We need a robot arm for glass bottle lines. Full pallets arrive tied with plastic strap, and today someone cuts the straps by hand and drags them out from between the bottles. I want a six-axis arm on its own pedestal, with a head that gets behind a strap, holds it before cutting so that nothing whips into the glass, and carries it to a chopper. Straps are up to 19 mm wide. We expect to build 400 a year.

Reach should be 2 m to the wrist centre. Straps sit anywhere from 0.3 to 2 m above the floor, and I want that whole band covered 1.5 m out from the pedestal's centre. Pallets and chopper can stand on any side, so it has to work all the way round, and half a turn should take no more than 1.5 s. Rate the flange for 16 kg with the load's centre 120 mm in front of it, because customers will hang other tools there. The flange must be ISO 9409-1-50-7-M6.

The stand gets 800 x 800 mm of floor, not counting the cables, and it can be anchored. Keep the whole thing under 500 kg so a small forklift can place it. The site gives you 400 V three-phase and air at 6 bar. The controller and drives sit in a cabinet a few metres away, so everything arrives by cable and hose. There is glass dust, broken bottles and washing down, so we want IP65.

**Design reasoning**

**What the pallet asks of the arm**

The straps lie between 0.3 and 2 m, so I put the shoulder near the middle of that band. A 650 mm pedestal and a shoulder 520 mm above it give 1,170 mm. The shoulder stands 160 mm out from the turning axis, the link is 980 mm, and the wrist centre lies 860 mm along the forearm and 150 mm across from the elbow, which is 873 mm direct. Together that is 2,013 mm. At either edge of the band the wrist centre still gets about 1.8 m out: √(1,853² − 870²) + 160.

The hard static case is the arm straight out and level with 16 kg. I estimate 31 kg for the link, 55 kg for arm housing and dress, and 13 kg for the wrist. Axis 2 then holds 9.81 × (31×0.49 + 55×1.18 + 13×1.85 + 16×2.13) ≈ 1,355 N m, and axis 3 about 400 N m.

**Where the motors go**

Putting the three wrist motors at the wrist would do away with the long shafts. But they weigh 8.6 kg, and moving them about 0.95 m further out adds 80 N m to axis 2. That would leave 15 N m of its 1,450. So two motors sit behind the elbow and the third inside the arm housing. Three concentric members run through the forearm: a 30 mm tube for axis 4, a 22 mm tube for axis 5 and a 12 mm shaft for axis 6.

That shaft is 714 mm long. Held only at its ends it would whirl near 2,850 rpm, and axis 6 at 630°/s through 50:1 needs 5,250. I therefore make the axis 5 tube in two pieces, with a needle bearing in the joint at the shaft's middle.

For axes 1 and 2 a motor on the axis would be simplest, but on axis 1 the cables need the middle. A spur stage of 20:100 sets each motor 90 mm aside and drives a hollow 26:1 cycloidal reducer. The two axes share one motor and one reducer type. The motor gives 14 N m × 130 × 0.8 ≈ 1,450 N m, and 4,500 rpm / 130 is 208°/s. Axis 3 has a 126:1 cycloidal unit: 5 × 126 × 0.8 ≈ 500 N m.

At the wrist, 16 kg at 153 + 120 mm is 43 N m, and the wrist's own nose adds 3 to 6. A standard size 25 strain wave unit is rated 39 N m, so axes 4 and 5 get the high-torque type at 51. Belts of 18:26 ahead of them make the ratio 72:1. Axis 6 is rated 33 N m.

**All the way round, with cables inside**

"Any side" means more than a turn, so axis 1 runs ±185°. A fixed stop can't allow that. A loose stop slides in a groove in the base, and the column's lug pushes it 18° either way before its pads meet an abutment. Axes 2, 3 and 5 have plain polyurethane buffers.

The cables rise through a 52 mm bore. They lie in a loop of 1,050 mm between clamps and twist about 176° per metre at the ends of travel. From the column they go in conduit to the hollow link arm, out at the elbow and on to a connector plate. Resolvers give absolute position within a motor turn without batteries, and one board on the column reads all six, so a single data cable goes down. Four air tubes and a sensor lead run to the head through a plastic slide block on the forearm. From their last clamp to the head they have 1,450 mm, part of it in a U over the arm.

**Structure at 400 a year**

The base and the column are sand cast in ductile iron. They sit low, where mass costs little torque, and one casting takes shelves, gear rooms and stops that would be many welded pieces. The link arm, arm housing, forearm, wrist body, swing housing and drive cheek are sand cast in A356, heat treated to T6, because their weight loads axis 2. The link's wall is 7 mm and thickens to 13 at the shoulder.

I chose a link on one side of the joint. A fork would need a second bearing and a second leg, while the reducer's own main bearings can carry the tilt. Twelve M12 screws hold the link: 12 × 40 kN × 0.15 × 75 mm = 5,400 N m by friction, against a peak of 3,600.

The pedestal is welded from a 490 × 8 tube and two 20 mm plates of S235. I estimate 9,000 N m of tilting at the floor, from axis 2's peak torque and the arm's push at shoulder height. That bends the tube with only 6 MPa, so its diameter is there for stiffness. Covers and brackets are laser-cut 5052 sheet, some of them bent. Shafts are turned from 42CrMo4. The head's blocks are milled from 6061. The hood and the tube guard are moulded in ABS with 3 mm walls and 3° of draft. Motors, reducers, bearings, bevel gears, belts, cylinders, valves and connectors are bought.

**Getting hold of a strap beside glass**

A hooked blade pulled through the strap would be the simplest head, but the strap is loose the moment it parts. I use two rams side by side, each on its own cylinder, so the jaw keeps its grip while the knife goes out and back. A steel toe with an 18° ramp and a 0.2 mm edge slips between strap and bottles. The strap slides in until it meets a fence. From the fence to the far edge of the jaw is 22.5 mm, so a 19 mm strap lies under both rams. The toe is both the jaw's anvil and the fixed shear edge, which keeps the cutting off the glass.

A 32 mm cylinder gives 804 mm² × 0.6 MPa ≈ 480 N, of which I count on 440 after friction. The knife is raked 20° so that it cuts progressively. At 15° the toughest strap would need about 450 N, 10 N too much. The force falls as the tangent of the rake rises, and 450 × tan 15° / tan 20° ≈ 330 N, so I estimate 170 to 330 N for different straps. At the end of its stroke the edge is still 1.3 mm past the toe's face beside the fence, so the whole strap is cut.

**Assembly and service**

The pedestal is welded, drilled and painted. The column is built on a bench with both main drives, lowered on to the base and screwed to it from below, and then the base is bolted to the pedestal. Next come the link, and the arm with its bench-built wrist. Eccentric bushes tension the arm's belts, and an eccentric roller tensions the wrist's. The harness is laid through the open link before its covers close. Oil is filled through plugs, and a 6 mm pin through paired holes fixes the reference positions of axes 1 to 3. The dress and the head go on last. With its hood off, the head leaves its plate by four side screws and two in the brace.

**Check against the brief**

- Reach 2 m: met, 2,013 mm. The height band at 1.5 m out: met, 1.8 m.
- 16 kg at 120 mm: not shown yet. On estimated masses axis 2 holds it with 1,355 of 1,450 N m and axes 4 and 5 with 46 to 49 of 51, too close for a guess. The parts have to be weighed, and if a rating is passed, they must get lighter or that drive stronger. In the quickest moves I estimate 130 N m on axis 5 against a peak of 110, so the controller must slow the wrist with a full load.
- All round: met, ±185°.
- Half a turn in 1.5 s: about 1.4 s stretched out with full load (0.9 s at 200°/s plus 0.49 s to start and stop 280 kg m² with 2,000 N m). To be tested.
- 19 mm straps: met for width, and for force by estimate, with 330 of the 440 N I count on. Cutting force is still to be tested.
- Getting behind a strap and drawing it off to the chopper: not shown. The toe's push behind a tight strap and the pull that the jaw can hold have to be measured.
- Nothing whips into the glass: missed, as the jaw holds only one of the two cut ends. A sprung pad beyond the knife, with a wider toe behind it, must close with the jaw to brake the other, yet let it slip out as the strap is drawn off. That needs a test.
- Floor space: met, the floor plate is 680 mm across, of 800.
- Mass: met by estimate, 416 of 500 kg.
- Flange: met, seven M6 threads and a 6 mm pin hole on a 50 mm circle, round a 31.5 mm bore.
- 400 V and 6 bar: met, the motors are 400 V types and the rams' 480 N is reckoned at 6 bar.
- Separate cabinet: met, cables and air hose all arrive at the base.
- IP65: not met yet. Most covers seat on foam gaskets, and oil rooms have O-rings and lip seals. The drive cheek's cap has no seal yet, and none is specified for the wrist's strain wave units; both must be added, and then it has to be tested.
- 400 a year: the processes suit it; not costed.

Some weak spots stay open. The jaw is 543 mm from axis 5, so a pull across the head reaches rated torque at 51 / 0.543 = 94 N, even before the head's weight. The strap must be drawn off along the head. With axis 4 near zero and axis 5 past about 105° the head meets the tube holder. With axis 2 past about +62° the link can reach the base's motor plug over a small sector of axis 1. The controller has to keep both zones out. Axis 1's drive can give 3,600 N m, which I estimate would put 70 MPa, reversing, on the link's root. Sand-cast A356-T6 endures only about 60 MPa, and a link that breaks drops the arm, so the controller holds axis 1 to 2,000 N m, both starting and stopping. That leaves 70 × 2,000 / 3,600 ≈ 39 MPa from axis 1 alone. Axis 2 bends the same root with up to 3,600 N m, so the two stresses must be added up, and the link needs a fatigue test. So does the tube bundle over the full wrist range. The buffers end a slow overrun and are replaced after a crash at speed. The stops behind them must hold even then, or the arm can swing on into someone: on axis 1, lug, trailing stop and abutments have to be worked out for ½ × 280 × 3.5² ≈ 1,700 J, with more travel than the pads give now, because a dead stop would snap the link. The stops of axes 2, 3 and 5 need the same sum.

The sprung pad with its wider toe, the stronger stops of axis 1 and the wrist's missing seals aren't in the model that follows, and I won't release it until all of them are.

design.py (build123d, millimetres) builds the pieces and their assembly, and ends with product, the parts list, where each made piece names the folder of its shop programs. Its other words: bodies: what moves as one, the first standing still; joins: how the copies of a body hold; joints: a tree, each at 0 in the pose drawn; stops: copies that meet at the end of a range; couples: gears, screws, belts and cables; followers: pushed along until they touch; order: each copy with the way it comes from, and how far; show: about six seconds of the product at work; stands: false if it is held, hung or bolted down; mounted: what a wall, door or bench holds; pushed: stays until it is moved on; yearly: how many are made in a year; spec: the ratings, loads, sizes and flows of such a product; drives: what moves each axis; tools: tool points with their payload; harnesses: wires and cables with their ends, holds and runs, cut to length; tolerances: datums, sizes and fits that matter, by piece. Part 1 of 7:

FILE: design.py
"""Pallet debanding robot arm: a six-axis arm of 2 m reach on a pedestal, with its dress and a pneumatic strap head."""

import functools
import math
from bisect import bisect
from itertools import accumulate
from typing import NamedTuple

from build123d import *


X, Y, Z = Vector(1, 0, 0), Vector(0, 1, 0), Vector(0, 0, 1)
UP, DOWN = (Align.CENTER, Align.CENTER, Align.MIN), (Align.CENTER, Align.CENTER, Align.MAX)
PITCH = {3: 0.5, 4: 0.7, 5: 0.8, 6: 1, 8: 1.25, 10: 1.5, 12: 1.75, 16: 2, 20: 2.5}


class Holes(NamedTuple):
    """A pattern of like holes. kind: clear (through), sunk (flat floor), tapped (blind), tapped through or reamed."""

    at: list
    out: Vector
    d: float
    depth: float
    kind: str = "clear"
    fine: float = 0

    @property
    def pitch(self):
        return self.fine or PITCH[self.d]


class Reducer(NamedTuple):
    """A bought reducer: its flange seats on z = 0, its body lies below, its output looks up."""

    od: float
    flange: float
    pcd: float
    screws: int
    m: int
    pilot: float
    depth: float
    out_d: float
    out_z: float
    out_pcd: float
    out_screws: int
    out_m: int
    shaft: float


class Key(NamedTuple):
    """A parallel key, DIN 6885 A. sunk: the depth of its slot in the shaft; way: of its keyway in the hub."""

    width: float
    height: float
    sunk: float
    way: float
    length: float


class Circlip(NamedTuple):
    """DIN 471 or 472: the diameter of its groove, its thickness, its width, and the height of its lugs."""

    groove: float
    t: float
    width: float
    lug: float


class Motor(NamedTuple):
    """A bought servo motor: its flange seats on z = 0, its shaft points up, its connectors stand on +x."""

    side: float
    length: float
    flange: float
    pilot: float
    spigot: float
    bolts: float
    m: int
    shaft: float
    stub: float
    key: Key
    cap: float
    cap_length: float
    sockets: tuple
    apart: float = 0


class Plug(NamedTuple):
    """A round connector: its thread, its size across, the reach of its angled socket, and the plug's length."""

    m: int
    d: float
    reach: float
    length: float


def facing(origin, out):
    """The plane at origin that looks along out."""
    return Plane(origin, x_dir=Y if abs(Vector(out).X) > 0.9 else X, z_dir=out)


def on(plane, points, z=0):
    return [plane.from_local_coords((x, y, z)) for x, y in points]


def polar(r, degrees):
    return r * math.cos(math.radians(degrees)), r * math.sin(math.radians(degrees))


def ring(plane, pcd, count, z=0, start=0):
    return on(plane, [polar(pcd / 2, start + 360 * k / count) for k in range(count)], z)


def corners(wide, high=None):
    return [(i * wide / 2, j * (high or wide) / 2) for i, j in ((1, 1), (-1, 1), (-1, -1), (1, -1))]


def clearance(m):
    return {3: 3.4, 4: 4.5, 5: 5.5, 6: 6.6, 8: 9, 10: 11, 12: 13.5, 20: 22}[m]


def case_threads(seat, unit, depth):
    return Holes(ring(seat, unit.pcd, unit.screws, start=180 / unit.screws), seat.z_dir, unit.m, depth, "tapped")


def output_holes(seat, unit, wall, past=1):
    """The holes in a wall that lies on a reducer's output."""
    return Holes(ring(seat, unit.out_pcd, unit.out_screws, unit.out_z + wall, 180 / unit.out_screws), seat.z_dir, clearance(unit.out_m), wall + past)


def sunk_over(holes, d, depth):
    """Counterbores or spot faces whose floors are the mouths of these holes."""
    return Holes([p + holes.out * depth for p in holes.at], holes.out, d, depth, "sunk")


def clip_threads(seat, count=1):
    return Holes(on(seat, CLIP_SCREWS[:count]), seat.z_dir, 5, 12, "tapped")


def oil_threads(at, out, wall):
    return Holes(at, out, 12, wall, "tapped through", 1.5)


def zero_mark(at, out):
    """One of two dimples that stand in line across a joint of the wrist when its axis is at zero."""
    return Holes([Vector(at)], out, 2.5, 1.5, "sunk")


def mastering_hole(at, out, depth):
    """One of two holes that a pin passes when a main axis stands in its mastering position."""
    return Holes([Vector(at)], out, 6, depth, "reamed")


def motor_threads(seat, motor, depth):
    return Holes(on(seat, corners(motor.bolts)), -seat.z_dir, motor.m, depth, "tapped")


# ---- Axes ----
PEDESTAL_H = 650
SHOULDER_OUT, SHOULDER_UP = 160, 520
LINK = 980
ELBOW_OFFSET, FOREARM, FLANGE_OUT = 150, 860, 153

A1, A2, A3, A4, A5, A6 = 55, -42, 81, 90, 90, 39

BASE = Pos(0, 0, PEDESTAL_H) * Rot(0, 0, 90 - A1)  # the panel looks along -y
COLUMN = Pos(0, 0, PEDESTAL_H)  # the arm reaches along -x, the motors stand on -y
LINK_ARM = COLUMN * Pos(-SHOULDER_OUT, 0, SHOULDER_UP) * Rot(0, -A2, 0)
ARM = LINK_ARM * Pos(-LINK, 0, 0) * Rot(0, -A3, 0) * Pos(0, 0, ELBOW_OFFSET)  # on axis 4, above axis 3
WRIST = ARM * Pos(-FOREARM, 0, 0)  # axis 4 along x, axis 5 along z, axis 6 along y
HEAD = WRIST * Pos(0, FLANGE_OUT, 0) * Rot(0, A6, 0)  # on the flange's face, level

MAIN = Reducer(270, 20, 246, 16, 10, 216, 44, 190, 36, 150, 12, 12, 72)  # hollow cycloidal unit, axes 1 and 2
ELBOW = Reducer(196, 16, 174, 12, 8, 150, 38, 130, 36, 100, 12, 10, 36)  # cycloidal unit, axis 3
WAVE = Reducer(115, 9, 102, 12, 4, 90, 27.5, 76, 21, 58, 8, 5, 35)  # high-torque strain wave unit 25, axes 4 and 5
HAND_WAVE = Reducer(95, 8, 84, 12, 3, 74, 18.5, 62, 15, 46, 8, 4, 20)  # high-torque strain wave unit 20, axis 6
MAIN_RATIO, ELBOW_RATIO, WAVE_RATIO = 26, 126, 50
MAIN_BORE = 62
RECESS = 4  # depth of the pilot that takes a reducer's output
BIG_MOTOR = Motor(124, 232, 12, 95, 8, 92, 8, 24, 26, Key(8, 7, 4, 3.3, 20), 40, 16, (90, 48), 38)
MOTOR_END, MOTOR_COVER = (76, 24), (76, 128, 14)  # the main motor's rear end: high, long; its covers: wide, long, set back
ELBOW_MOTOR = Motor(104, 168, 12, 80, 8, 80, 8, 19, 35, Key(6, 6, 3.5, 2.8, 25), 92, 62, (26, 26), 32)
WRIST_MOTOR = Motor(78, 150, 9, 60, 3, 60, 5, 12, 22, Key(4, 4, 2.5, 1.8, 12), 76, 21, (22, 22), 28)
INNER_MOTOR = Motor(60, 126, 8, 50, 3, 48, 4, 12, 20, Key(4, 4, 2.5, 1.8, 10), 56, 9, ())
POWER_PLUG, SIGNAL_PLUG = Plug(23, 27, 24, 64), Plug(17, 21, 19, 50)
PLUG_RISE, PLUG_THREAD, SOCKET_STUB = 17, 9, (12, 5)

# ---- Gears, belts, keys and bearings ----
MODULE, PINION_TEETH, CENTRE_TEETH, BACKLASH = 1.5, 20, 100, 0.1
MOTOR_OFFSET = MODULE * (PINION_TEETH + CENTRE_TEETH) / 2
GEAR_FACE, GEAR_GAP = 22, 4
SWING_BEVEL, HAND_BEVEL = (28, 8, 24, 32), (18, 6, 17, 17)  # teeth, face, back and end of the hub from the apex
BELT_PITCH, BELT_W, PULLEY_FACE = 5, 9, 11  # HTD 5M
SMALL_TEETH, LARGE_TEETH, ARM_BELT_TEETH, WRIST_BELT_TEETH = 18, 26, 39, 54
GROOVE_W, GROOVE_DEPTH, PITCH_LINE, BELT_BACK, BELT_FLANGE = 3.1, 2.16, 0.572, 1.17, 2.2
LONG_KEY, SHORT_KEY = Key(4, 4, 2.5, 1.8, 10), Key(3, 3, 1.8, 1.4, 6)  # for shafts of 12 and 10
TUBE_KEY = SHORT_KEY._replace(length=10)  # what a thin tube's wall takes; its hubs are slotted to suit
PINION_BEARING, SHORT_PINION_BEARING, CHEEK_BEARING = (35, 62, 14), (40, 68, 15), (50, 65, 7)  # 6007, 6008, 61810
NECK_BEARING, TUBE_BEARING, SHAFT_BEARING, BEVEL_BEARING = (20, 37, 9), (20, 32, 7), (12, 24, 6), (12, 32, 10)  # 6904, 6804, 6901, 6201
NEEDLES, STEADY_NEEDLES = (10, 14, 10), (12, 16, 10)  # HK1010, HK1210
RACE_UNDER, CUP_TIGHT, NEEDLE_PLAY = 0.005, 0.015, 0.025  # their races are h6, their seats N6
TUBE_CIRCLIP, SPINDLE_CIRCLIP, NECK_CIRCLIP, CIRCLIP_PLAY = Circlip(19, 1.2, 2.6, 4), Circlip(33.7, 1.2, 3.2, 5.4), Circlip(39, 1.5, 3.6, 5.5), 0.1
SHIM_T, SPINDLE_SHIM = 0.5, (22, 32)  # the shims are picked to set the bevel gears' backlash
THRUST_WASHER, END_PLAY, GROWTH = (10, 20, 1.5), 0.1, 0.5  # growth: room for the arm to warm up
TIGHT, SNUG, EASY, SLIP, PIN_PLAY, PILOT_PLAY = 0.02, 0.01, 0.02, 0.04, 0.05, 0.08  # snug: k5, under a bearing
DRIVEN, FLOAT = 0.04, 1  # a press fit that holds when warm; room along the axis for a floating bearing

# ---- Seals, stops and clamps ----
SEAL_CORD, SEAL_GROOVE, GROOVE_WIDE = 3, 2.3, 4  # O-rings are squeezed 23 %
SPIGOT_CORD, SPIGOT_GROOVE, SPIGOT_SEAL_AT = 2, 1.55, 4
GASKET_T, REBATE = 2, 1.4  # foam is squeezed 30 %, and the covers seat on metal
PLUG_SEAT = 20
BUFFER_D, BUFFER_L, STOP_SPACER = 60, 26, (17, 24, 10)  # 18 mm of polyurethane round the screw's head
CLIP_BOSS, CLIP_SCREWS = 20, [(0, 0), (-18, 0)]

# ---- Pedestal ----
PEDESTAL_D, PEDESTAL_WALL, PLATE_T, TOP_D = 490, 8, 20, 496
FLOOR_D, ANCHOR_PCD, ANCHOR_D, HAND_HOLE = 680, 600, 22, 120
FOOT_BOLTS, FOOT_PINS, PIN_SUNK = 296, [(168, 105), (-168, 105)], 16
TOP_FACE = facing((0, 0, PLATE_T), Z)
TOP_HOLES = [Holes(on(TOP_FACE, corners(FOOT_BOLTS)), Z, 20, PLATE_T, "tapped through"), Holes(on(TOP_FACE, FOOT_PINS), Z, 12, PLATE_T, "reamed")]

# ---- Base ----
FOOT_W, FOOT_R, FOOT_T, SPOT = 372, 40, 30, 3
DATUM_EDGE = facing((0, FOOT_W / 2 - 2, 0), Y)  # the foot's machined rear edge
DRUM_R, DRUM_TOP_R, DRUM_H, DRUM_WALL = 183, 177, 284, 10
BOX_W, BOX_H, BOX_FRONT, BOX_WALL = 236, 264, -235, 21
A1_SEAT = facing((0, 0, 224), -Z)
A1_OUTPUT_Z = A1_SEAT.origin.Z - MAIN.out_z
SHELF_LOW, SHELF_TOP, SHELF_PAD_R, WINDOW_TOP = 162, 180, 104, 156
TUBE_OD, TUBE_ID, TUBE_COLLAR, TUBE_COLLAR_T, TUBE_TOP = 60, 52, 72, 6, 313
PANEL = facing((0, BOX_FRONT, 0), -Y)
PANEL_T, PANEL_W, PANEL_LOW, PANEL_HIGH, PANEL_SEAM = 4, 228, 4, 260, 2
PANEL_SCREWS = [(-106, 245), (-106, 83), (-106, 11), (-5, 254), (-5, 11), (9, 254), (9, 11), (106, 245), (106, 83), (106, 11)]
BLANKS = [(-58, 215), (-18, 215)]
BUS_SOCKET, SUPPLY_SOCKET, DATA_SOCKET = (-71, 168), (-71, 117), (29, 215)
SPARE_SOCKETS, AIR_PORTS = [(-22, 168), (29, 168), (29, 117)], [(-20, 114), (-20, 68)]
FLANGED, SOCKET_FLANGE, SOCKET_SCREWS, SOCKET_HOLE = [BUS_SOCKET, SUPPLY_SOCKET, DATA_SOCKET, SPARE_SOCKETS[0]], (36, 3), corners(28), 20.5
HOOD_AT, HOOD_W, HOOD_H, HOOD_CUT, HOOD_SCREWS = (76, 135), 44, 114, (35, 86), (32, 103)  # Han 16 B
# The trailing stop of axis 1 slides in a greased groove of a ledge in the drum, and is pushed on to one of two abutments
TRACK_R, LEDGE, ABUTMENT_TOP, ABUTMENT_ANGLES = (145, 165), (214, 226), 260, (37, 49)  # angles from the drum's rear
DOG_ANGLE, DOG_NOSE_ANGLE, DOG_LOW, DOG_TOP, DOG_PAD = 11, 4.5, LEDGE[1] + 1, 285, (18, 30, 20)  # half angles
TRACK_MIDDLE, TRACK_W, TRACK_FLOOR, TRACK_ANGLE, TRACK_PLAY = sum(TRACK_R) / 2, 12, LEDGE[1] - 5, 31, 0.1
DOG_TRAVEL = ABUTMENT_ANGLES[0] - DOG_ANGLE - math.degrees(math.atan(2 * DOG_PAD[2] / (sum(TRACK_R) - DOG_PAD[0])))
MASTER_R, MASTER_ANGLE = 156, 90 - sum(ABUTMENT_ANGLES) / 2
BASE_MASTER = mastering_hole((*polar(MASTER_R, MASTER_ANGLE), ABUTMENT_TOP), Z, 12)
DRUM_DRAIN = Holes([Vector(0, DRUM_R - 3, SHELF_TOP + 4.5)], Y, 8, 22)
A1_OUTPUT_HOLES = output_holes(A1_SEAT, MAIN, 24)
FOOT_HOLES = Holes(on(facing((0, 0, FOOT_T - SPOT), Z), corners(FOOT_BOLTS)), Z, clearance(20), FOOT_T)
EARTH_THREAD = Holes([Vector(-171, -102, FOOT_T - SPOT)], Z, 8, FOOT_T - SPOT, "tapped through")
PANEL_THREADS = Holes(on(PANEL, PANEL_SCREWS), -Y, 5, 10, "tapped")
BASE_CLIP, PANEL_EARTHS_AT = facing((-23, -105, 96), -Z), {-1: (-62, 60), 1: (40, 60)}
BASE_EARTH = on(BASE_CLIP, CLIP_SCREWS)[1]
# Screws blank the holes for optional fittings: two in the drum, one on the connector box, two in the media panel
SPARE_Z, DRUM_LEAN = 242, (DRUM_R - DRUM_TOP_R) / DRUM_H
BASE_SPARES = [*[Holes([Vector(*polar(DRUM_R - DRUM_LEAN * SPARE_Z, angle), SPARE_Z)], Vector(*polar(1, angle), DRUM_LEAN).normalized(), 5, DRUM_WALL + 2, "tapped through") for angle in (-138, -30)],
               Holes([Vector(-102, -203, BOX_H)], Z, 5, 10, "tapped")]
PANEL_SPARES = Holes(on(Plane.XY, [(-88, 71), (-70, 71)], PANEL_T), Z, 5, PANEL_T, "tapped through")
BASE_HOLES = [A1_OUTPUT_HOLES, sunk_over(A1_OUTPUT_HOLES, 22, 4), FOOT_HOLES, sunk_over(FOOT_HOLES, 42, 4), EARTH_THREAD, sunk_over(EARTH_THREAD, 20, 4), PANEL_THREADS, clip_threads(BASE_CLIP, 2),
              Holes(on(Plane.XY, FOOT_PINS), -Z, 12, FOOT_T + 1, "reamed"), BASE_MASTER, DRUM_DRAIN]

# ---- Rotating column ----
DISC_R, DISC_LOW, DISC_TOP, DISC_FLAT, BOSS_R = 182, 288, 312, 180, 140
KERB_R, KERB_TOP, KERB_FROM, KERB_SPAN, LUG_PAD_X = (166, 194), 320, 186, 156, (-96, 84)  # the raised rim round the disc's near side, and its pad for the transport lugs
NOSE_ANGLE, NOSE_R = 198, 216
HUB_R, HUB_FLAT_R, HUB_FACE, HUB_RIM, HUB_FLOOR = 138, 95, -34, -19, -16
JOINT_SEAT = 72  # of the reducers of axes 2 and 3, from the middle plane
A2_SEAT = facing((-SHOULDER_OUT, JOINT_SEAT, SHOULDER_UP), Y)
PILOT_DEPTH, GEAR_ROOM_R, GEAR_ROOM_TOP = 30, 113, 298
A1_MOTOR_ANGLE, A1_MOTOR_TURN, A1_MOTOR_Z = -43, -105, 443
A2_MOTOR_ANGLE, A2_MOTOR_Y = -34, -42
A1_MOTOR = Plane((*polar(MOTOR_OFFSET, A1_MOTOR_ANGLE), A1_MOTOR_Z), x_dir=(*polar(1, A1_MOTOR_TURN), 0), z_dir=-Z)
A2_MOTOR = facing(Plane.XZ.from_local_coords(polar(MOTOR_OFFSET, A2_MOTOR_ANGLE)) + (-SHOULDER_OUT, A2_MOTOR_Y, SHOULDER_UP), Y)
MOTOR_PAD, MOTOR_PAD_T, PINION_BORE, TOWER_BORE = 128, 22, 42, 66
STOP_LUG_ANGLE, STOP_LUG_LOW = 6, 265  # under the disc, it pushes the trailing stop
STEM_TURN, CABLE_WELL_R = -15, 46  # one broad stem joins support and tower, and leans out at its foot
STEM = [(304, -156, 130, -122, 16, 3, -45), (316, -148, 127, -108, 10, 3, -45), (334, -138, 123, -96, 5, 3, -45), (365, -136, 128, -94, 5, 3, -45), (402, -146, 141, -102, 12, 3, -45)]
STEM_FRAME = Rot(0, 0, STEM_TURN)
STEM_ROOM, STEM_ROOM_AT, STEM_ROOM_TOP = (146, 54), (-40, -53, 326), 390
TOWER = [(0, 304), (38, 304), (38, 350), (50, 385), (60, 404), (62, 423), (0, 423)]
SUPPORT = [(304, -152, -36, -76, 80, 3.5, 0), (316, -146, -37, -64, 76, 3.5, 0), (335, -137, -38, -50, 70, 3.5, 0), (372, -135, -36, -40, 67, 4, 0), (410, -150, -22, -33, 66, 5, 0), (480, -165, -24, -28, 65, 5, 0)]
SUPPORT_ROOM, SUPPORT_ROOM_AT, SUPPORT_ROOM_TOP, CORE_HOLE = (66, 70), (-87, 14, 326), 412, 44
A2_STOP_R, A2_BUFFER_R, EAR_D, EAR_T, TAB_D, TAB_T = 160, 168, 38, 26, 20, 14
A2_BUFFERS = on(A2_SEAT, [polar(A2_BUFFER_R, 96), polar(A2_BUFFER_R, 24)])
A2_TAB = on(A2_SEAT, [polar(A2_STOP_R, -35)])[0]  # the link's lug stands behind it with axis 2 at -145 degrees
COLUMN_MASTERS = [mastering_hole((*polar(MASTER_R, MASTER_ANGLE + 90), DISC_TOP), Z, DISC_TOP - DISC_LOW), mastering_hole(A2_TAB, Y, TAB_T)]
TUBE_SEAL, SEAL_SEAT = (TUBE_OD, 80, 8), facing((0, 0, GEAR_ROOM_TOP), -Z)
A2_OIL = oil_threads(on(facing((-SHOULDER_OUT, HUB_FACE - 3, SHOULDER_UP), -Y), [polar(99, 90), polar(99, 255)]), -Y, 23)  # filler and drain
A1_OIL = oil_threads([Vector(75, 55, DISC_TOP - 1)], Z, DISC_TOP - GEAR_ROOM_TOP)  # filler; old oil is sucked out through it
BOARD_BOX, BOARD_BOX_AT, BOARD_BOX_WALL, BOARD_BOX_FLOOR, BOARD_BOX_DRAFT, LID_T = (72, 126, 68), (149, 42, 322), 5, 6, 1.2, 2
BOARD_BOX_SCREWS, BOARD_POSTS, LID_SCREWS = [(0, -30), (0, 30)], corners(46, 92), corners(63, 117)
BOARD_HEADERS, DATA_HEADER = [(x, y) for x in (-22, 22) for y in (-29, -10, 9)], (-6, -44)
BOARD, BOARD_T, STANDOFF_H = (56, 102), 1.6, 6
BOARD_GLAND = facing((1 - BOARD_BOX[0] / 2, -30, 44), -X)  # in the inboard wall, clear of the link arm on its rear buffer
A1_CASE_THREADS, A2_CASE_THREADS = case_threads(A1_SEAT, MAIN, 23), case_threads(A2_SEAT, MAIN, 23)
A1_MOTOR_THREADS, A2_MOTOR_THREADS = motor_threads(A1_MOTOR, BIG_MOTOR, 15), motor_threads(A2_MOTOR, BIG_MOTOR, 15)
A2_BUFFER_THREADS = Holes(A2_BUFFERS, Y, 16, EAR_T, "tapped through")
BOARD_BOX_THREADS = Holes(on(facing(BOARD_BOX_AT, Z), BOARD_BOX_SCREWS), Z, 5, 12, "tapped")
COLUMN_CLIP, DISC_CLIP = Plane((28.5, 92, 343), x_dir=-X), Plane((110, -147, KERB_TOP), x_dir=(-0.6, 0.8, 0))
COLUMN_EARTH = Holes([Vector(-40, 150, DISC_TOP)], Z, 5, 12, "tapped")
COLUMN_CLIP_THREADS = [clip_threads(COLUMN_CLIP, 2), clip_threads(DISC_CLIP), COLUMN_EARTH]
A1_OIL_HOLES = [A1_OIL, sunk_over(A1_OIL, PLUG_SEAT, 1)]
COLUMN_HOLES = [A1_CASE_THREADS, A2_CASE_THREADS, A1_MOTOR_THREADS, A2_MOTOR_THREADS, A2_BUFFER_THREADS, BOARD_BOX_THREADS, *A1_OIL_HOLES, A2_OIL, sunk_over(A2_OIL, PLUG_SEAT, 1), *COLUMN_CLIP_THREADS, *COLUMN_MASTERS,
                Holes([Vector(x, -DISC_FLAT, (DISC_LOW + KERB_TOP) / 2 - 2) for x in (-70, 40)], -Y, 12, 20, "tapped")]  # for the transport lugs

# ---- Pinions ----
PINION_SHOULDER, SLEEVE_GAP, PINION_NECK, PINION_GRIP, HOB_ROOM = 5, 2, 25, 38, 14
RELIEF_D, RELIEF_W = 32, 4  # the slotter runs out in the relief
GEAR_REACH = MAIN.depth + GEAR_GAP  # from a reducer's seat to the centre gear
LONG_PINION = A1_MOTOR_Z - A1_SEAT.origin.Z - GEAR_REACH
SHORT_PINION = JOINT_SEAT - A2_MOTOR_Y - GEAR_REACH
PINION_BEARINGS = {LONG_PINION: PINION_BEARING, SHORT_PINION: SHORT_PINION_BEARING}  # tight on the pinion, floating in the column
LONG_SEAT, SHORT_SEAT = [length - GEAR_FACE - HOB_ROOM for length in PINION_BEARINGS]  # where they end, from the motor's flange

# ---- Link arm ----
LINK_NEAR, LINK_FAR, LINK_PARTING, LINK_WALL = 108, 204, 150, 7
LINK_HUB_FAR, LINK_FLOOR, COVER_T, HUB_WALL, HUB_LIP = 208, 130, 4, 12, 15
SHOULDER_R, SHOULDER_ROOM, ELBOW_R, ELBOW_FAR_R, ELBOW_ROOM = 128, 102, 94, 79, 63
GATE_FLAT = facing((SHOULDER_R - 1.5, 0, 0), X)  # where the gate is milled off
# along the link, front edge, rear edge, crease of the near face
LINK_ROWS = [(-30, -106, 114, -20), (-110, -82, 110, 0), (-190, -63, 107, 13), (-290, -48, 104, 22), (-420, -34, 102, 32), (-545, -27, 101, 41),
             (-665, -32, 99, 44), (-785, -44, 94, 38), (-890, -61, 90, 24), (-965, -70, 82, 10)]
ROOT_WALLS = (13, 13, 10)  # at the first rows, where the wall thickens into the shoulder's hub
LINK_A2, LINK_A3 = facing((0, JOINT_SEAT, 0), Y), facing((-LINK, JOINT_SEAT, 0), Y)
A3_STOP_R, A2_LUG, A3_LUG = 119, (36, 76), (26, 87)  # stop lugs: across, their tips from the middle plane
LUG_PADS, LUG_PAD_RUN = (100, 70), 40  # the hubs' floors reach on behind the stop lugs, this wide, and run out into the wall
A2_OUTPUT_HOLES, A3_OUTPUT_HOLES = output_holes(LINK_A2, MAIN, 20), output_holes(LINK_A3, ELBOW, 20)
SHOULDER_COVER_PCD, ELBOW_COVER_PCD, COVER_RIM, CONDUIT_HOLE = 228, 144, 7, 50.5
OUTPUT_SEAL = 83  # mean diameter of the O-ring round the bore of axis 2
SHOULDER_COVER_THREADS = Holes(ring(facing((0, LINK_HUB_FAR, 0), Y), SHOULDER_COVER_PCD, 6), Y, 5, 10, "tapped")
ELBOW_COVER_THREADS = Holes(ring(facing((-LINK, LINK_HUB_FAR, 0), Y), ELBOW_COVER_PCD, 6), Y, 5, 10, "tapped")
LINK_EARTH = Holes([Vector(45, LINK_FLOOR, 0)], Y, 5, 12, "tapped")
LINK_MASTERS = [mastering_hole((x, tip, 0), -Y, 10) for x, (_, tip) in ((-A2_STOP_R, A2_LUG), (A3_STOP_R - LINK, A3_LUG))]
FOOT_WASHER, A2_WASHER, A3_WASHER = (21, 37, 3), (13, 24, 2.5), (10.5, 20, 2)  # ISO 7089
LINK_HOLES = [LINK_EARTH, A2_OUTPUT_HOLES, sunk_over(A2_OUTPUT_HOLES, A2_WASHER[1] + 2, 4), A3_OUTPUT_HOLES, sunk_over(A3_OUTPUT_HOLES, A3_WASHER[1] + 2, 4), SHOULDER_COVER_THREADS, ELBOW_COVER_THREADS]

# ---- Arm housing ----
ARM_REAR, ARM_FRONT, ARM_WALL, END_WALL = 70, -466, 6, 20
# along the arm, bottom, top, half width, fullness
ARM_ROWS = [(-470, -60, 60, 60, 2), (-420, -60, 60, 60, 2), (-350, -60, 60, 62, 2.2), (-280, -60, 57, 69, 2.9), (-210, -57, 50, 79, 4), (-120, -53, 47, 82, 5), (0, -46, 44, 85, 6), (74, -43, 43, 86, 6)]
RIM_TOP, RIM_LOW, RIM_X, RIM_W, OPENING_X, OPENING_W, ARM_COVER_T = 54, 26, (-218, 66), 156, (-200, 49), 121, 3
A3_SEAT = facing((0, JOINT_SEAT, -ELBOW_OFFSET), Y)
RING_R, RING_RIM, RING_RECESS_R, RING_RECESS, RING_FLOOR = 101, 8, 88, 20, 30
RING_DATUM = facing((RING_R - 2.5, 0, -ELBOW_OFFSET), X)  # the housing stands on it while its front is bored
A3_MOTOR = Plane((0, 5, -ELBOW_OFFSET), x_dir=-X, z_dir=Y)
A3_PAD, A3_INPUT_HOLE = 108, 44
NECK = [(56, -30), (92, -118), (0, -150), (-66, -218), (-136, -128), (-226, -40)]
NECK_Y = (26, 64)
A3_BUFFER = on(A3_SEAT, [polar(130, 198.5)])
A3_TAB = A3_SEAT.origin - Z * A3_STOP_R  # the link's lug stands behind it when the arm is square to the link
A3_OIL = oil_threads(on(facing((0, RING_RECESS - 3, -ELBOW_OFFSET), -Y), [polar(66, 0), polar(66, 270)]), -Y, RING_FLOOR - RING_RECESS + 4)  # filler and drain
A3_OIL_SEATS = sunk_over(A3_OIL, PLUG_SEAT, 1)
MOTOR_Y, COUPLING_HOLE, SHAFT_D = 42, 26, 12
COUPLING_D, SHORT_COUPLING, LONG_COUPLING, COUPLING_GAP, SET_SCREW_IN = 20, 32, 64, 4, 9
A4_MOTOR, A5_MOTOR = [Plane((ARM_REAR, y, 0), x_dir=-Z, z_dir=-X) for y in (-MOTOR_Y, MOTOR_Y)]
CARRIER_X, CARRIER_W, CARRIER_H, CARRIER_BORE = (-163, -115), 116, 66, 29
ECCENTRIC, BUSH_D, BUSH_BORE, BUSH_HEAD, BUSH_L = 0.6, 22, 16, (28, 8), 56  # turning a bush tensions its belt
BUSH_SEATS = [facing((CARRIER_X[0], y, -ECCENTRIC), -X) for y in (-MOTOR_Y, MOTOR_Y)]
BUSH_THREADS = Holes([Vector(-140, y, 23) for y in (-MOTOR_Y, MOTOR_Y)], Z, 6, 14, "tapped through")
A6_MOTOR = Plane((CARRIER_X[1], 0, 0), x_dir=-Z, z_dir=-X)
CARRIER_SCREWS, CARRIER_PINS = [(-134, -24), (-134, 24)], [(-147, -24), (-147, 24)]
FLOOR = facing((0, 0, -CARRIER_H / 2), Z)
FRONT_SEAT, FRONT_PILOT, FRONT_PCD = facing((ARM_FRONT, 0, 0), -X), 56, 74
BRACKET_PAD, BRACKET_SCREWS = facing((-240, -18, -64), -Z), [(-25, 0), (25, 0)]
LEAD_HOLE, GROMMET = Vector(-4, -12, -32), 24  # for the leads of the inner motor
ARM_CLIP = Plane((-110, -2, -58), x_dir=-Y, z_dir=-Z)
A3_CASE_THREADS, A3_MOTOR_THREADS = case_threads(A3_SEAT, ELBOW, 21), motor_threads(A3_MOTOR, ELBOW_MOTOR, 15)
A4_MOTOR_THREADS, A5_MOTOR_THREADS = motor_threads(A4_MOTOR, WRIST_MOTOR, 13), motor_threads(A5_MOTOR, WRIST_MOTOR, 13)
COVER_SCREWS = [(x, y) for x in (36, -40, -116, -192) for y in (-69, 69)]
COVER_THREADS = Holes(on(facing((0, 0, RIM_TOP), Z), COVER_SCREWS), Z, 6, 13, "tapped")
CARRIER_THREADS = Holes(on(FLOOR, CARRIER_SCREWS), Z, 6, 13, "tapped")
FOREARM_THREADS = Holes(ring(FRONT_SEAT, FRONT_PCD, 8, start=22.5), -X, 8, END_WALL + 1, "tapped through")
BRACKET_THREADS = Holes(on(BRACKET_PAD, BRACKET_SCREWS), -Z, 6, 10, "tapped")
ARM_EARTH = on(ARM_CLIP, CLIP_SCREWS)[1]
A3_BUFFER_THREAD = Holes(A3_BUFFER, Y, 16, 24, "tapped")
ARM_HOLES = [A3_CASE_THREADS, A3_MOTOR_THREADS, A4_MOTOR_THREADS, A5_MOTOR_THREADS, COVER_THREADS, CARRIER_THREADS, FOREARM_THREADS, BRACKET_THREADS, A3_BUFFER_THREAD,
             Holes(on(FLOOR, CARRIER_PINS), Z, 6 + PIN_PLAY, 10, "reamed"), Holes([LEAD_HOLE], Z, GROMMET, 18), clip_threads(ARM_CLIP, 2), A3_OIL, A3_OIL_SEATS, mastering_hole(A3_TAB, Y, TAB_T)]
CARRIER_MOTOR_THREADS = motor_threads(A6_MOTOR, INNER_MOTOR, 10)
CARRIER_HOLES = [Holes(on(FLOOR, CARRIER_SCREWS, CARRIER_H - 7), Z, clearance(6), CARRIER_H - 7), Holes(on(FLOOR, CARRIER_SCREWS, CARRIER_H), Z, 11, 7, "sunk"),
                 Holes(on(FLOOR, CARRIER_PINS, 14), Z, 6 - TIGHT, 14, "reamed"), Holes(on(FLOOR, CARRIER_PINS, CARRIER_H), Z, 7, CARRIER_H - 14, "sunk"), CARRIER_MOTOR_THREADS,
                 BUSH_THREADS, sunk_over(BUSH_THREADS, 7, CARRIER_H / 2 - BUSH_THREADS.at[0].Z)]

# ---- Forearm tube, along z from the arm housing's face ----
A4_SEAT = facing((191, 0, 0), -X)  # in the wrist's frame
FOREARM_SEAT = FOREARM + ARM_FRONT - A4_SEAT.origin.X
FOREARM_END, FOREARM_SKIRT, FOREARM_FLOOR, FOREARM_SPIGOT, FOREARM_HOLE = FOREARM_SEAT + 36, 116, 14, 5, 46  # its skirt covers the reducer and the wrist's adapter
FOREARM_SHAPE = [(60, 0), (59, 40), (55.5, 95), (53, 140), (55, 168), (60.5, 195), (63, 218), (63, FOREARM_END)]
FOREARM_ROOM = [(42, FOREARM_FLOOR + 2.5), (42, 22), (51, 34), (48, 95), (46, 140), (46, 162), (42, 170)]  # as cored
SADDLE_X, SADDLE_Z, SADDLE_PAD, SADDLE_SCREWS = (-660, -600), (62, 100), (56, 30), [(-10, 0), (10, 0)]  # the conduit holder's foot stands on a pad
SADDLE_AT = Plane((sum(SADDLE_X) / 2, 0, SADDLE_Z[0]))
FOREARM_PAD = FRONT_SEAT.to_local_coords(SADDLE_AT.origin)
PAD_SEAT = Plane(FOREARM_PAD, x_dir=-Z, z_dir=(0, FOREARM_PAD.Y, 0))
PAD_THREADS = Holes(on(PAD_SEAT, SADDLE_SCREWS), PAD_SEAT.z_dir, 6, 10, "tapped")
FOREARM_HOLES = [Holes(ring(Plane.XY, FRONT_PCD, 8, FOREARM_FLOOR, 22.5), Z, clearance(8), FOREARM_FLOOR), case_threads(Plane.XY.offset(FOREARM_SEAT), WAVE, 9), PAD_THREADS,
                 zero_mark((0, -FOREARM_SHAPE[-1][0], FOREARM_END - 4), -Y)]

# ---- Shafts to the wrist: their ends along the arm ----
SIDE_SHAFT_D, SIDE_SHAFT_X = 14, (16, -188)
LONG_HUB, A5_HUB, SHORT_HUB, PULLEY_BOSS = 16, 13, 7, 2
PULLEY_WASHER, PULLEY_DRAW = (4.3, 15, 2), 1  # a screw in the shaft's end draws each small pulley against its bearing; the shaft ends that far short at least
A5_BELT_X, A4_BELT_X = -170.5, -184.5
A5_PULLEY_X, A4_PULLEY_X, A4_PULLEY_HUB = (-163, -178), (-179, -210), 35
OUTER_TUBE, OUTER_SEAT, OUTER_TUBE_X, OUTER_SEAT_L = (30, 3.5), 28, (-188, -648), 22
INNER_NOSE = HAND_BEVEL[2] + THRUST_WASHER[2] + END_PLAY  # from the wrist's centre
TUBE_JOINT, TUBE_SPIGOT = -470, (18, 20)  # the tube of axis 5 is in two, so that a bearing can steady the shaft of axis 6 at its middle
INNER_TUBE, INNER_SEAT, INNER_TUBE_X, REAR_TUBE_X = (22, 4.5), 20, (TUBE_JOINT, INNER_NOSE - FOREARM), (-153, TUBE_JOINT - TUBE_SPIGOT[1])
TUBE_BEARINGS_X, SOCKET_DEPTH = (A5_PULLEY_X[0] + TUBE_BEARING[2], A5_PULLEY_X[1]), TUBE_SPIGOT[1] + 0.5
CORE_SHAFT_X, CORE_SEAT = (-137, -851), 10
CORE_SEAT_L = INNER_TUBE_X[1] - CORE_SHAFT_X[1] + NEEDLES[2] + END_PLAY

# ---- Wrist ----
A4_OUTPUT_X, ADAPTER_T, ADAPTER_D, ADAPTER_BORE = A4_SEAT.origin.X - WAVE.out_z, 16, 113, 28
WRIST_FACE, WRIST_PCD, WRIST_FLANGE_T = A4_OUTPUT_X - ADAPTER_T, 100, 14
HEAD_R, HEAD_LOW, HEAD_TOP, HEAD_STEP_R, CROWN_R = 62, -47, 37, 57.5, 42
BARREL = [(HEAD_R, HEAD_LOW), (HEAD_R - 0.5, -22), (57, 6), (50, 25), (CROWN_R, HEAD_TOP)]  # the body round axis 5
# along the wrist, bottom, top, half width, fullness
NECK_ROWS = [(20, -44, 33, 48, 3), (42, -45, 35, 39, 3.2), (62, -46, 36, 31, 3.4), (80, -46, 39, 33, 3.4), (96, -48, 45, 37.5, 3), (112, -53, 52, 45, 2.5), (130, -59, 59, 57, 2.1), (WRIST_FACE, -62.5, 62.5, 62.5, 2)]
A5_SEAT = facing((0, 0, -59.5), -Z)
BEVEL_ROOM, BEVEL_ROOM_TOP, BEVEL_PASS, NECK_PASS = 50, 20, 30, 45
BEARING_LOW, SPIGOT_TOP, CHEEK_LOW, CHEEK_TOP, BELT_FLOOR = 25, 49, 39, 70, 49
BEARING_TOP = BEARING_LOW + 2 * BEVEL_BEARING[2]
NECK_BEARING_X, BEVEL_HUB = SWING_BEVEL[3], 25
SLEEVE_D, SLEEVE_NOSE, SLEEVE_FLANGE, SLEEVE_PCD, SLEEVE_ROOM = 47, 27, (72, 5), 60, (76, 10)  # the neck's bearing sits in a shimmed sleeve
SLEEVE_SEAT = facing((WRIST_FACE - SLEEVE_ROOM[1], 0, 0), X)
SLEEVE_THREADS = Holes(ring(SLEEVE_SEAT, SLEEVE_PCD, 4, start=45), X, 4, 9, "tapped")
WRIST_SCREW_HOLES = Holes(ring(facing((WRIST_FACE - WRIST_FLANGE_T, 0, 0), -X), WRIST_PCD, 8, start=22.5), -X, clearance(5), WRIST_FLANGE_T)
A5_CASE_THREADS = case_threads(A5_SEAT, WAVE, 9)
POCKET, POCKET_R, POCKET_FLOOR = (36, 54), 4.5, 40  # for the screws of the wrist's flange
BUMPER, BUMPER_STUD = (20, 15), 8  # the swing housing meets one at each end of axis 5
BUMPER_THREADS = [Holes([X * 126 + way * POCKET_FLOOR], way, 6, BUMPER_STUD + 2, "tapped") for way in (Y, -Y)]
WRIST_MARKS = [zero_mark((0, -HEAD_R, HEAD_LOW + 4), -Y), zero_mark((WRIST_FACE - 4, NECK_ROWS[-1][3], 0), Y)]
WRIST_HOLES = [WRIST_SCREW_HOLES, A5_CASE_THREADS, SLEEVE_THREADS, *BUMPER_THREADS, *WRIST_MARKS]
ADAPTER_SCREW_HOLES = output_holes(Plane.XY.offset(-WAVE.out_z), WAVE, 9)
ADAPTER_HOLES = [ADAPTER_SCREW_HOLES, sunk_over(ADAPTER_SCREW_HOLES, 10, ADAPTER_T - 9), Holes(ring(Plane.XY, WRIST_PCD, 8, ADAPTER_T, 22.5), Z, 5, 13, "tapped")]
IDLER_Y = 87.5
ROLLER, ROLLER_AT, ROLLER_THROW, ROLLER_FOOT, ROLLER_GRIP = (12, 26, 11), (14, IDLER_Y / 2), 1.5, 3, 12  # it presses on the wrist belt's back
ROLLER_THREAD = Holes([Vector(ROLLER_AT[0], ROLLER_AT[1] + ROLLER_THROW, BELT_FLOOR)], Z, 5, BELT_FLOOR - CHEEK_LOW, "tapped through")
A6_SEAT = facing((0, 126, 0), Y)
CAST_GAP = 4  # the nose's back passes the wrist's barrel, both as cast; its flanks clear the neck while a bumper gives
NOSE_END, NOSE_BACK, NOSE_BOTTOM, NOSE_ROOM = 137, HEAD_R + CAST_GAP, -49, 36
# along axis 6, bottom, top, half width, fullness
NOSE_ROWS = [(NOSE_BACK, -46, 46, 23, 4), (76, -47, 48, 30, 3.5), (92, -49, 50, 41, 3), (108, -51, 52, 48, 2.4), (122, -52, 52, 52, 2), (141, -52, 52, 52, 2)]
CHEEK_R, CHEEK_TIP_R, BELT_ROOM_R, BELT_ROOM_TIP_R, BELT_COVER_T = 58, 31, 40, 19, 3
BELT_COVER_SCREWS = [(-50, 0), (50, 0), (0, -50), (-37, 54), (37, 54), (0, IDLER_Y + 26)]
BELT_COVER_THREADS = Holes(on(facing((0, 0, CHEEK_TOP), Z), BELT_COVER_SCREWS), Z, 4, 9, "tapped")
CHEEK_SCREWS, CHEEK_PINS, LUG_AT, LUG_SIZE = [(-14, 80), (14, 80), (-14, 98), (14, 98)], [(0, 76), (0, 101)], 88, (48, 40)
CHEEK_THREADS = Holes(on(Plane.XY, CHEEK_SCREWS, NOSE_BOTTOM), -Z, 6, 13, "tapped")
A6_CASE_THREADS = case_threads(A6_SEAT, HAND_WAVE, 9)
SWING_HOLES = [BELT_COVER_THREADS, CHEEK_THREADS, A6_CASE_THREADS, Holes(on(Plane.XY, CHEEK_PINS, NOSE_BOTTOM), -Z, 5, 10, "reamed"), ROLLER_THREAD, zero_mark((50, NOSE_END, 0), Y)]
CUP_R, CUP_BORE, CUP_FLOOR, CUP_BOTTOM, CUP_ROUND, LUG_BOTTOM = 64, 118, -76.5, -95, 13, -78
CAP_D, CAP_T, CAP_PCD, CAP_BOSS = 102, 4, 90, (70, 56, 3)
A5_OUTPUT_HOLES = output_holes(A5_SEAT, WAVE, 8)
CHEEK_SCREW_HOLES = Holes(on(Plane.XY, CHEEK_SCREWS, LUG_BOTTOM + 5), -Z, clearance(6), NOSE_BOTTOM - LUG_BOTTOM - 5)
CAP_THREADS = Holes(ring(facing((0, 0, CUP_BOTTOM), -Z), CAP_PCD, 8), -Z, 4, 8, "tapped")
CUP_HOLES = [A5_OUTPUT_HOLES, sunk_over(A5_OUTPUT_HOLES, 10, 6.5), CHEEK_SCREW_HOLES, sunk_over(CHEEK_SCREW_HOLES, 12, 14), CAP_THREADS, Holes(on(Plane.XY, CHEEK_PINS, NOSE_BOTTOM), Z, 5 + PIN_PLAY, 10, "reamed")]
CUP_MARK = zero_mark((-CUP_R - 0.5, 0, NOSE_BOTTOM - 4), -X)
BEVEL_SHAFT, BEVEL_COLLAR = (9, BEARING_TOP + SHORT_HUB + PULLEY_FACE + PULLEY_BOSS - PULLEY_DRAW), 16

# ---- Tool flange: ISO 9409-1-50-7-M6, along z from the reducer's output ----
FLANGE_D, FLANGE_PCD, FLANGE_BORE, FLANGE_BORE_DEPTH, FLANGE_SKIRT = 63, 50, 31.5, 6, 72
FLANGE_T = FLANGE_OUT - A6_SEAT.origin.Y - HAND_WAVE.out_z
FLANGE_FACE = Plane.XY.offset(FLANGE_T)
FLANGE_PLACES = [polar(FLANGE_PCD / 2, 45 * k - 90) for k in range(8)]
FLANGE_SCREW_HOLES = output_holes(Plane.XY.offset(-HAND_WAVE.out_z), HAND_WAVE, 7)
FLANGE_HOLES = [FLANGE_SCREW_HOLES, sunk_over(FLANGE_SCREW_HOLES, 8, FLANGE_T - 7), Holes(on(FLANGE_FACE, FLANGE_PLACES[1:]), Z, 6, FLANGE_T, "tapped through"), Holes(on(FLANGE_FACE, FLANGE_PLACES[:1]), Z, 6, FLANGE_T, "reamed"),
                zero_mark(((FLANGE_D + FLANGE_SKIRT) / 4, 0, FLANGE_T - 7), Z)]

HEAD_W, HEAD_PLATE_Y, HEAD_Z = 80, (20, 36), (-88, 36)  # it stands on a boss, so that its corners pass the wrist
SIDE_T, SIDE_X, BRACE_T, HEAD_MIDDLE = 6, -HEAD_W / 2, 4, sum(HEAD_PLATE_Y) / 2
SIDE_NEAR, SIDE_FAR = facing((SIDE_X, 0, 0), X), Plane((SIDE_X - SIDE_T, 0, 0), x_dir=-Y, z_dir=-X)  # the side plate's faces; on the near one, points are (y, z)
BLOCK_Y, BLOCK_Z, BLOCK_WALL, BLOCK_CHAMFER = (190, 264), (-64, 12), 14, 6
BLOCK_POCKET, BLOCK_POCKET_AT = (54, 50, 26), facing((7, 224, BLOCK_Z[0]), -Z)  # it saves weight
JAW_X, KNIFE_X, RAM_Z, RAM_D, STROKE, RAM_STUD = -15, 15, -5, 25, 25, 12
TOE_Y, TOE_T, TOE_R, FENCE_Z = 390, 10, 14, 5  # the strap slides in on the toe until it meets the fence
GUIDE_W, GUIDE_Y, GUIDE_Z = 62, (BLOCK_Y[1], 342), (-43, BLOCK_Z[1])
BAR_Y, BAR_Z, BAR_WAIST = (BLOCK_Y[0] + BLOCK_WALL + 1, TOE_Y), (BLOCK_Z[1], 26), (246, 266)
CYLINDER, CYLINDER_L, CYLINDER_BOLTS, ROD_OUT, PORT_IN = (68, 28), 83, 52, 7, 18  # flat cylinder 32 x 25
CYLINDER_CAP = 25
COUPLER_D, COUPLER_L = 20, 36
RAM_START = BLOCK_Y[0] + ROD_OUT + COUPLER_L
JAW_STROKE, SERRATION, TOOTH_DEEP = 16, 2, 0.95  # the jaw closes before its piston is home
KNIFE_SLOT, KNIFE_BEVEL, KNIFE_RAKE, KNIFE_FLAT, KNIFE_SHORT = (5.1, 32, 3), 25, 20, 18, 0.5  # the knife stays that short of the toe's back
SHEAR_GAP, TOE_SLOT = 0.15, (6, 31)
SHEAR_X, LEAD_IN, LEAD_IN_Z = KNIFE_X - SHEAR_GAP, 0.6, (-18, -15.5)  # beside the strap, a chamfer leads the knife's point into the slot
TOE_RAMP, TOE_ANGLE, TOE_EDGE = -18, 18, 0.2  # where the ramp begins
SHELL_T, SHELL_DRAFT, SHELL_ROUND = 3, 3, 8  # hood and tube guard
GATE_RELIEF = (12, 8)  # the side plate's edge is notched where the vestiges of their gates stand
HOOD_Y, HOOD_TOP, HOOD_SIDE, HOOD_R, HOOD_POSTS = (HEAD_PLATE_Y[0], 248), 90, 88, (16, 46), [(50, 62), (205, 58)]
HOOD_HEM = [(92, 44), (104, 12), (198, 12), (210, 27)]
GUARD_R, GUARD_AT, GUARD_DEEP, GUARD_HUB, GUARD_SCREWS = 63, (283, 50), 48, 30, [(-8, 0), (8, 0)]  # the air tubes' spare length lies in a turn round its hub
GUARD_MOUTH, GUARD_MOUTH_ANGLE = (68, 60, 38), -42  # wide at the rim and at the top, and high
GUARD_SEAT = SIDE_FAR.shift_origin((SIDE_FAR.origin.X, *GUARD_AT))
REGULATOR, REGULATOR_SCREWS, REGULATOR_SEAT = (44, 96, 44), [(-16, 0), (16, 0)], facing((SIDE_X, 74, -60), X)  # it sets the jaw's grip
KNOB, KNOB_AT, GAUGE, GAUGE_AT = (46, 36), (0, -26), (30, 24), (0, 28)
HEAD_CLIPS = [Plane((SIDE_FAR.origin.X, 44, -18), x_dir=Z, z_dir=-X), Plane((SIDE_FAR.origin.X, 208, -28), x_dir=Y, z_dir=-X)]
SIDE_WINDOWS = [(128, 12, 112, 100)]  # middle, wide, high; they save weight
SIDE_SCREWS, BLOCK_SCREWS = [(HEAD_MIDDLE, z) for z in (-74, -44, -14, 14)], [(197, 24), (200, -50), (250, -50), (250, -27)]

SIDE_THREADS, BLOCK_THREADS = [Holes(on(SIDE_NEAR, places), -X, 6, 14, "tapped") for places in (SIDE_SCREWS, BLOCK_SCREWS)]
BRACE_THREADS = [Holes(on(Plane.XY, [(x, y) for x in xs], HEAD_Z[1]), Z, 5, 10, "tapped") for xs, y in (((-30, 30), HEAD_MIDDLE), ((0, 30), BLOCK_Y[0] + BLOCK_WALL / 2))]
HEAD_FACE, TOE_FACE = facing((0, HEAD_PLATE_Y[1], 0), Y), facing((0, TOE_Y, 0), -Y)  # on the toe's face, y is the head's z
HEAD_SCREW_HOLES = Holes(on(HEAD_FACE, FLANGE_PLACES[1:]), Y, clearance(6), HEAD_PLATE_Y[1])
HEAD_PLATE_HOLES = [HEAD_SCREW_HOLES, Holes(on(HEAD_FACE, FLANGE_PLACES[:1]), Y, 6 + PIN_PLAY, HEAD_PLATE_Y[1], "reamed"), SIDE_THREADS, BRACE_THREADS[0]]
RAMS_AT, TIE_SEAT, CYLINDER_SEAT = [(JAW_X, RAM_Z), (KNIFE_X, RAM_Z)], GUIDE_Y[0] + 16, BLOCK_Y[0] + 8  # the cylinders' lower screws tie both blocks together
TIES_AT, CYLINDER_SCREWS = [[(x, z + way * CYLINDER_BOLTS / 2) for x, z in RAMS_AT] for way in (-1, 1)]
BAR_ON_BLOCK, BAR_ON_GUIDE, BAR_PINS, BAR_GRIP = [(x, y) for x in (-34, 34) for y in (213, 233)], [(0, 286), (0, 320)], [(0, 272), (0, 334)], 8.5
TOE_SCREWS, TOE_PINS = [[(x, sum(BAR_Z) / 2) for x in xs] for xs in ((-23, 0, 23), (-11.5, 11.5))]
KNIFE_GUIDE_AT = [(KNIFE_X, 303)]


def along_head(places, y, d, depth, kind="clear"):
    """Holes at (x, z) that go in from y toward the flange."""
    return Holes([Vector(x, y, z) for x, z in places], Y, d, depth, kind)


def down_head(places, z, d, depth, kind="clear"):
    """Holes at (x, y) that go down from z."""
    return Holes(on(Plane.XY, places, z), Z, d, depth, kind)


BLOCK_PASSAGES = [along_head(places, BLOCK_Y[1], d, BLOCK_Y[1] - BLOCK_Y[0]) for places, d in ((RAMS_AT, RAM_D + 1), (TIES_AT, clearance(6)))]
CYLINDER_SCREW_HOLES, BLOCK_TOP_THREADS = along_head(CYLINDER_SCREWS, CYLINDER_SEAT, clearance(6), CYLINDER_SEAT - BLOCK_Y[0]), down_head(BAR_ON_BLOCK, BAR_Z[0], 5, 10, "tapped")
CYLINDER_SCREW_SEATS = sunk_over(CYLINDER_SCREW_HOLES, 11, BLOCK_Y[0] + BLOCK_WALL - CYLINDER_SEAT)
BLOCK_HOLES = [*BLOCK_PASSAGES, CYLINDER_SCREW_HOLES, CYLINDER_SCREW_SEATS, BLOCK_THREADS, BLOCK_TOP_THREADS, BRACE_THREADS[1]]
TIE_HOLES = along_head(TIES_AT, TIE_SEAT, clearance(6), TIE_SEAT - GUIDE_Y[0])
SENSOR, SENSOR_SCREWS, SENSOR_AT = (14, 32, 20), [(-10, 0), (10, 0)], Vector(-GUIDE_W / 2, 322, -32)  # it finds the strap beside the toe's ramp
SENSOR_THREADS = Holes(on(facing(SENSOR_AT, -X), SENSOR_SCREWS), -X, 3, 7, "tapped")
RAM_BORES, TIE_SEATS = along_head(RAMS_AT, TOE_Y, RAM_D, TOE_Y - GUIDE_Y[0], "reamed"), sunk_over(TIE_HOLES, 11, GUIDE_Y[1] - TIE_SEAT)
GUIDE_TOP_HOLES = [down_head(BAR_ON_GUIDE, BAR_Z[0], 5, 9, "tapped"), down_head(BAR_PINS, BAR_Z[0], 4, 9, "reamed"), down_head(KNIFE_GUIDE_AT, BAR_Z[0], clearance(5), 6)]
GUIDE_HOLES = [RAM_BORES, TIE_HOLES, TIE_SEATS, *GUIDE_TOP_HOLES, SENSOR_THREADS]
BAR_T = BAR_Z[1] - BAR_Z[0]
BAR_SCREW_HOLES, KNIFE_GUIDE_THREAD = down_head(BAR_ON_BLOCK + BAR_ON_GUIDE, BAR_Z[0] + BAR_GRIP, clearance(5), BAR_GRIP), down_head(KNIFE_GUIDE_AT, BAR_Z[1], 5, BAR_T, "tapped through")
BAR_HOLES = [BAR_SCREW_HOLES, sunk_over(BAR_SCREW_HOLES, 9.5, BAR_T - BAR_GRIP), down_head(BAR_PINS, BAR_Z[1], 4 + EASY, BAR_T, "reamed"), KNIFE_GUIDE_THREAD,
             along_head(TOE_SCREWS, TOE_Y, 5, 13, "tapped"), along_head(TOE_PINS, TOE_Y, 4, 9, "reamed")]
TOE_SCREW_HOLES = along_head(TOE_SCREWS, TOE_Y + 4.5, clearance(5), 4.5)
TOE_HOLES = [TOE_SCREW_HOLES, sunk_over(TOE_SCREW_HOLES, 9.5, TOE_T - 4.5), along_head(TOE_PINS, TOE_Y + TOE_T, 4 + EASY, TOE_T, "reamed")]

# ---- Dress on the forearm, in the arm's frame: (x, z) on the carrier plate ----
DRESS_T, DRESS_BEND, DRESS_Y = 6, 9, -109
DRESS_FOOT_Z = RIM_TOP + ARM_COVER_T
DRESS_OUTLINE = [(104, 74), (104, 330), (-200, 330), (-268, 404), (-345, 410), (-529, 324), (-584, 243), (-559, 197), (-578, 163), (-550, 140), (-550, 0), (-236, 0), (-236, 74)]
DRESS_FOOT = (-218, 60)
JUNCTION, JUNCTION_AT, JUNCTION_WALL, DOOR_T, JUNCTION_SCREWS = (300, 300, 120), (-37, 188), 1.5, 18, corners(250, 190)
LOCK_AT = (118, 6)
JUNCTION_GLANDS = [((-128, -150, 50), (0, -1, 0)), ((-104, -150, 62), (0, -1, 0)), ((-40, 150, 55), (0, 1, 0)), ((-150, 126, 30), (-1, 0, 0))]
HOSE_BOX, HOSE_BOX_AT, HOSE_BOX_WALL, HOSE_BOX_DRAFT, HOSE_BOX_BOSS = (300, 136, 40), (-398, 84), 7, 1.5, 16
HOSE_LID, HOSE_LID_AT, HOSE_LID_T, HOSE_LID_SCREWS = (190, 68), (-24, 0), 2, corners(178, 56)
HOSE_BOX_SCREWS = [(x, y) for x in (-135, -36, 63) for y in (-52, 52)]
HOSE_WINDOW, HOSE_INLET = (150, 56), facing((-92, HOSE_BOX[1] / 2 - 1.5, 17), Y)
VALVES, VALVES_AT, VALVE_SCREWS = (72, 252, 18), (-275, 162), corners(28, 166)  # its lower end lies on the hose box, its upper end on two posts
VALVE_COUNT, VALVE_PITCH, VALVE_BANK_AT, VALVE_MODULES = 6, 10, 11, (56, -33, -59)
DRESS_CLIPS_AT, TUBE_CLIPS_AT = [((-298, 88), -90), ((-20, 128), 90), ((-20, 272), -90), ((-415, 186), 90)], [((-450, 252), 90), ((-368, 355), 0)]  # place and turn
PLATE_BRACKET, PLATE_REAR, PLATE_Y, PLATE_SHEET, PLATE_BEND = (-314, -170), -136, -76, 5, 8
PLATE_LOW, PLATE_CLIP = -196, Plane((-238, 55, BRACKET_PAD.origin.Z - PLATE_SHEET), x_dir=-X, z_dir=-Z)
PLATE_FIRST, PLATE_PITCH = (-294, -98), (42, 39)
PLATE_BUS, PLATE_SUPPLY, PLATE_AIR, *PLATE_SPARES = [(PLATE_FIRST[0] + i * PLATE_PITCH[0], PLATE_FIRST[1] - j * PLATE_PITCH[1]) for i, j in ((0, 0), (1, 1), (0, 1), (1, 0), (3, 0), (2, 1), (1, 2), (2, 2), (2, 0), (3, 1), (3, 2))]
PLATE_SMALL, PLATE_LARGE = PLATE_SPARES[:5], PLATE_SPARES[5:]
PLATE_EARTH = facing((-231, PLATE_Y + PLATE_SHEET, -118), Y)

# ---- Conduit holder on the forearm, in the arm's frame: a cheek on a foot, and a block in which the tool's tubes slide ----
HOLDER_W, HOLDER_T, SLIDE_WASHER = 56, 6, (6.4, 18, 1.6)  # ISO 7093 washers spread the nuts' load on the plastic
HOLDER_OUTLINE = [(-552, 78, 6), (-552, 172, 12), (-630, 212, 14), (-706, 208, 18), (-726, 140, 60), (-765, 80, 12)]  # its horn ends short of the wrist's neck, where the tubes wind round
HOLDER_SPARES = [(-648, 198), (-692, 178), (-692, 144), (-646, 114)]  # spare holes
SLIDE_X, SLIDE_Z, SLIDE_H, SLIDE_BORE, SLIDE_MOUTH = (-598, -552), 122, 82, 48, 3  # behind the reach of the head as it folds back
SLIDE_BOLTS, SADDLE_BOLTS = [(sum(SLIDE_X) / 2 + x, SLIDE_Z + z) for x, z in corners(26, 66)], [(SADDLE_AT.origin.X + x, 90) for x in (-22, 22)]
SLIDE_HOLES, SADDLE_CROSS_HOLES = [Holes([Vector(x, -HOLDER_W / 2, z) for x, z in places], -Y, clearance(6), HOLDER_W) for places in (SLIDE_BOLTS, SADDLE_BOLTS)]
SADDLE_SCREW_HOLES = Holes(on(SADDLE_AT, SADDLE_SCREWS, 22), Z, clearance(6), 22)
SADDLE_HOLES = [SADDLE_SCREW_HOLES, sunk_over(SADDLE_SCREW_HOLES, 11, SADDLE_Z[1] - SADDLE_SCREW_HOLES.at[0].Z), SADDLE_CROSS_HOLES]


# ---- Sculpted bodies ----
def section(x, y0, y1, z0, z1, n, mid, slope):
    """The outline across X at x: y0 to y1 wide at height mid, z0 to z1 high. n: 2 an ellipse, 6 nearly square. Both halves lean in from mid by slope, the draft."""
    y, half, edges = (y0 + y1) / 2, (y1 - y0) / 2, []
    for high in (z1 - mid, z0 - mid):
        lean = min(slope * abs(high), 0.6 * half)
        turns = [k * math.pi / 400 for k in range(401)]
        rise = [abs(math.sin(t)) ** (2 / n) if 0 < k < 400 else 0 for k, t in enumerate(turns)]
        fine = [Vector(x, y + (half - lean * r) * math.copysign(abs(math.cos(t)) ** (2 / n), math.cos(t)), mid + high * r) for t, r in zip(turns, rise)]
        run = [0, *accumulate((b - a).length for a, b in zip(fine, fine[1:]))]
        spots = [(bisect(run, s := run[-1] * k / 12) - 1, s) for k in range(1, 12)]
        points = [fine[0], *(fine[i] + (fine[i + 1] - fine[i]) * ((s - run[i]) / (run[i + 1] - run[i])) for i, s in spots), fine[-1]]
        ways = [Vector(0, -lean, way * high).normalized() * (run[-1] / 12) for way in (1, -1)]
        edges.append(Edge.make_spline(points, ways, parameters=list(range(13)), scale=False))
    return Wire(edges)
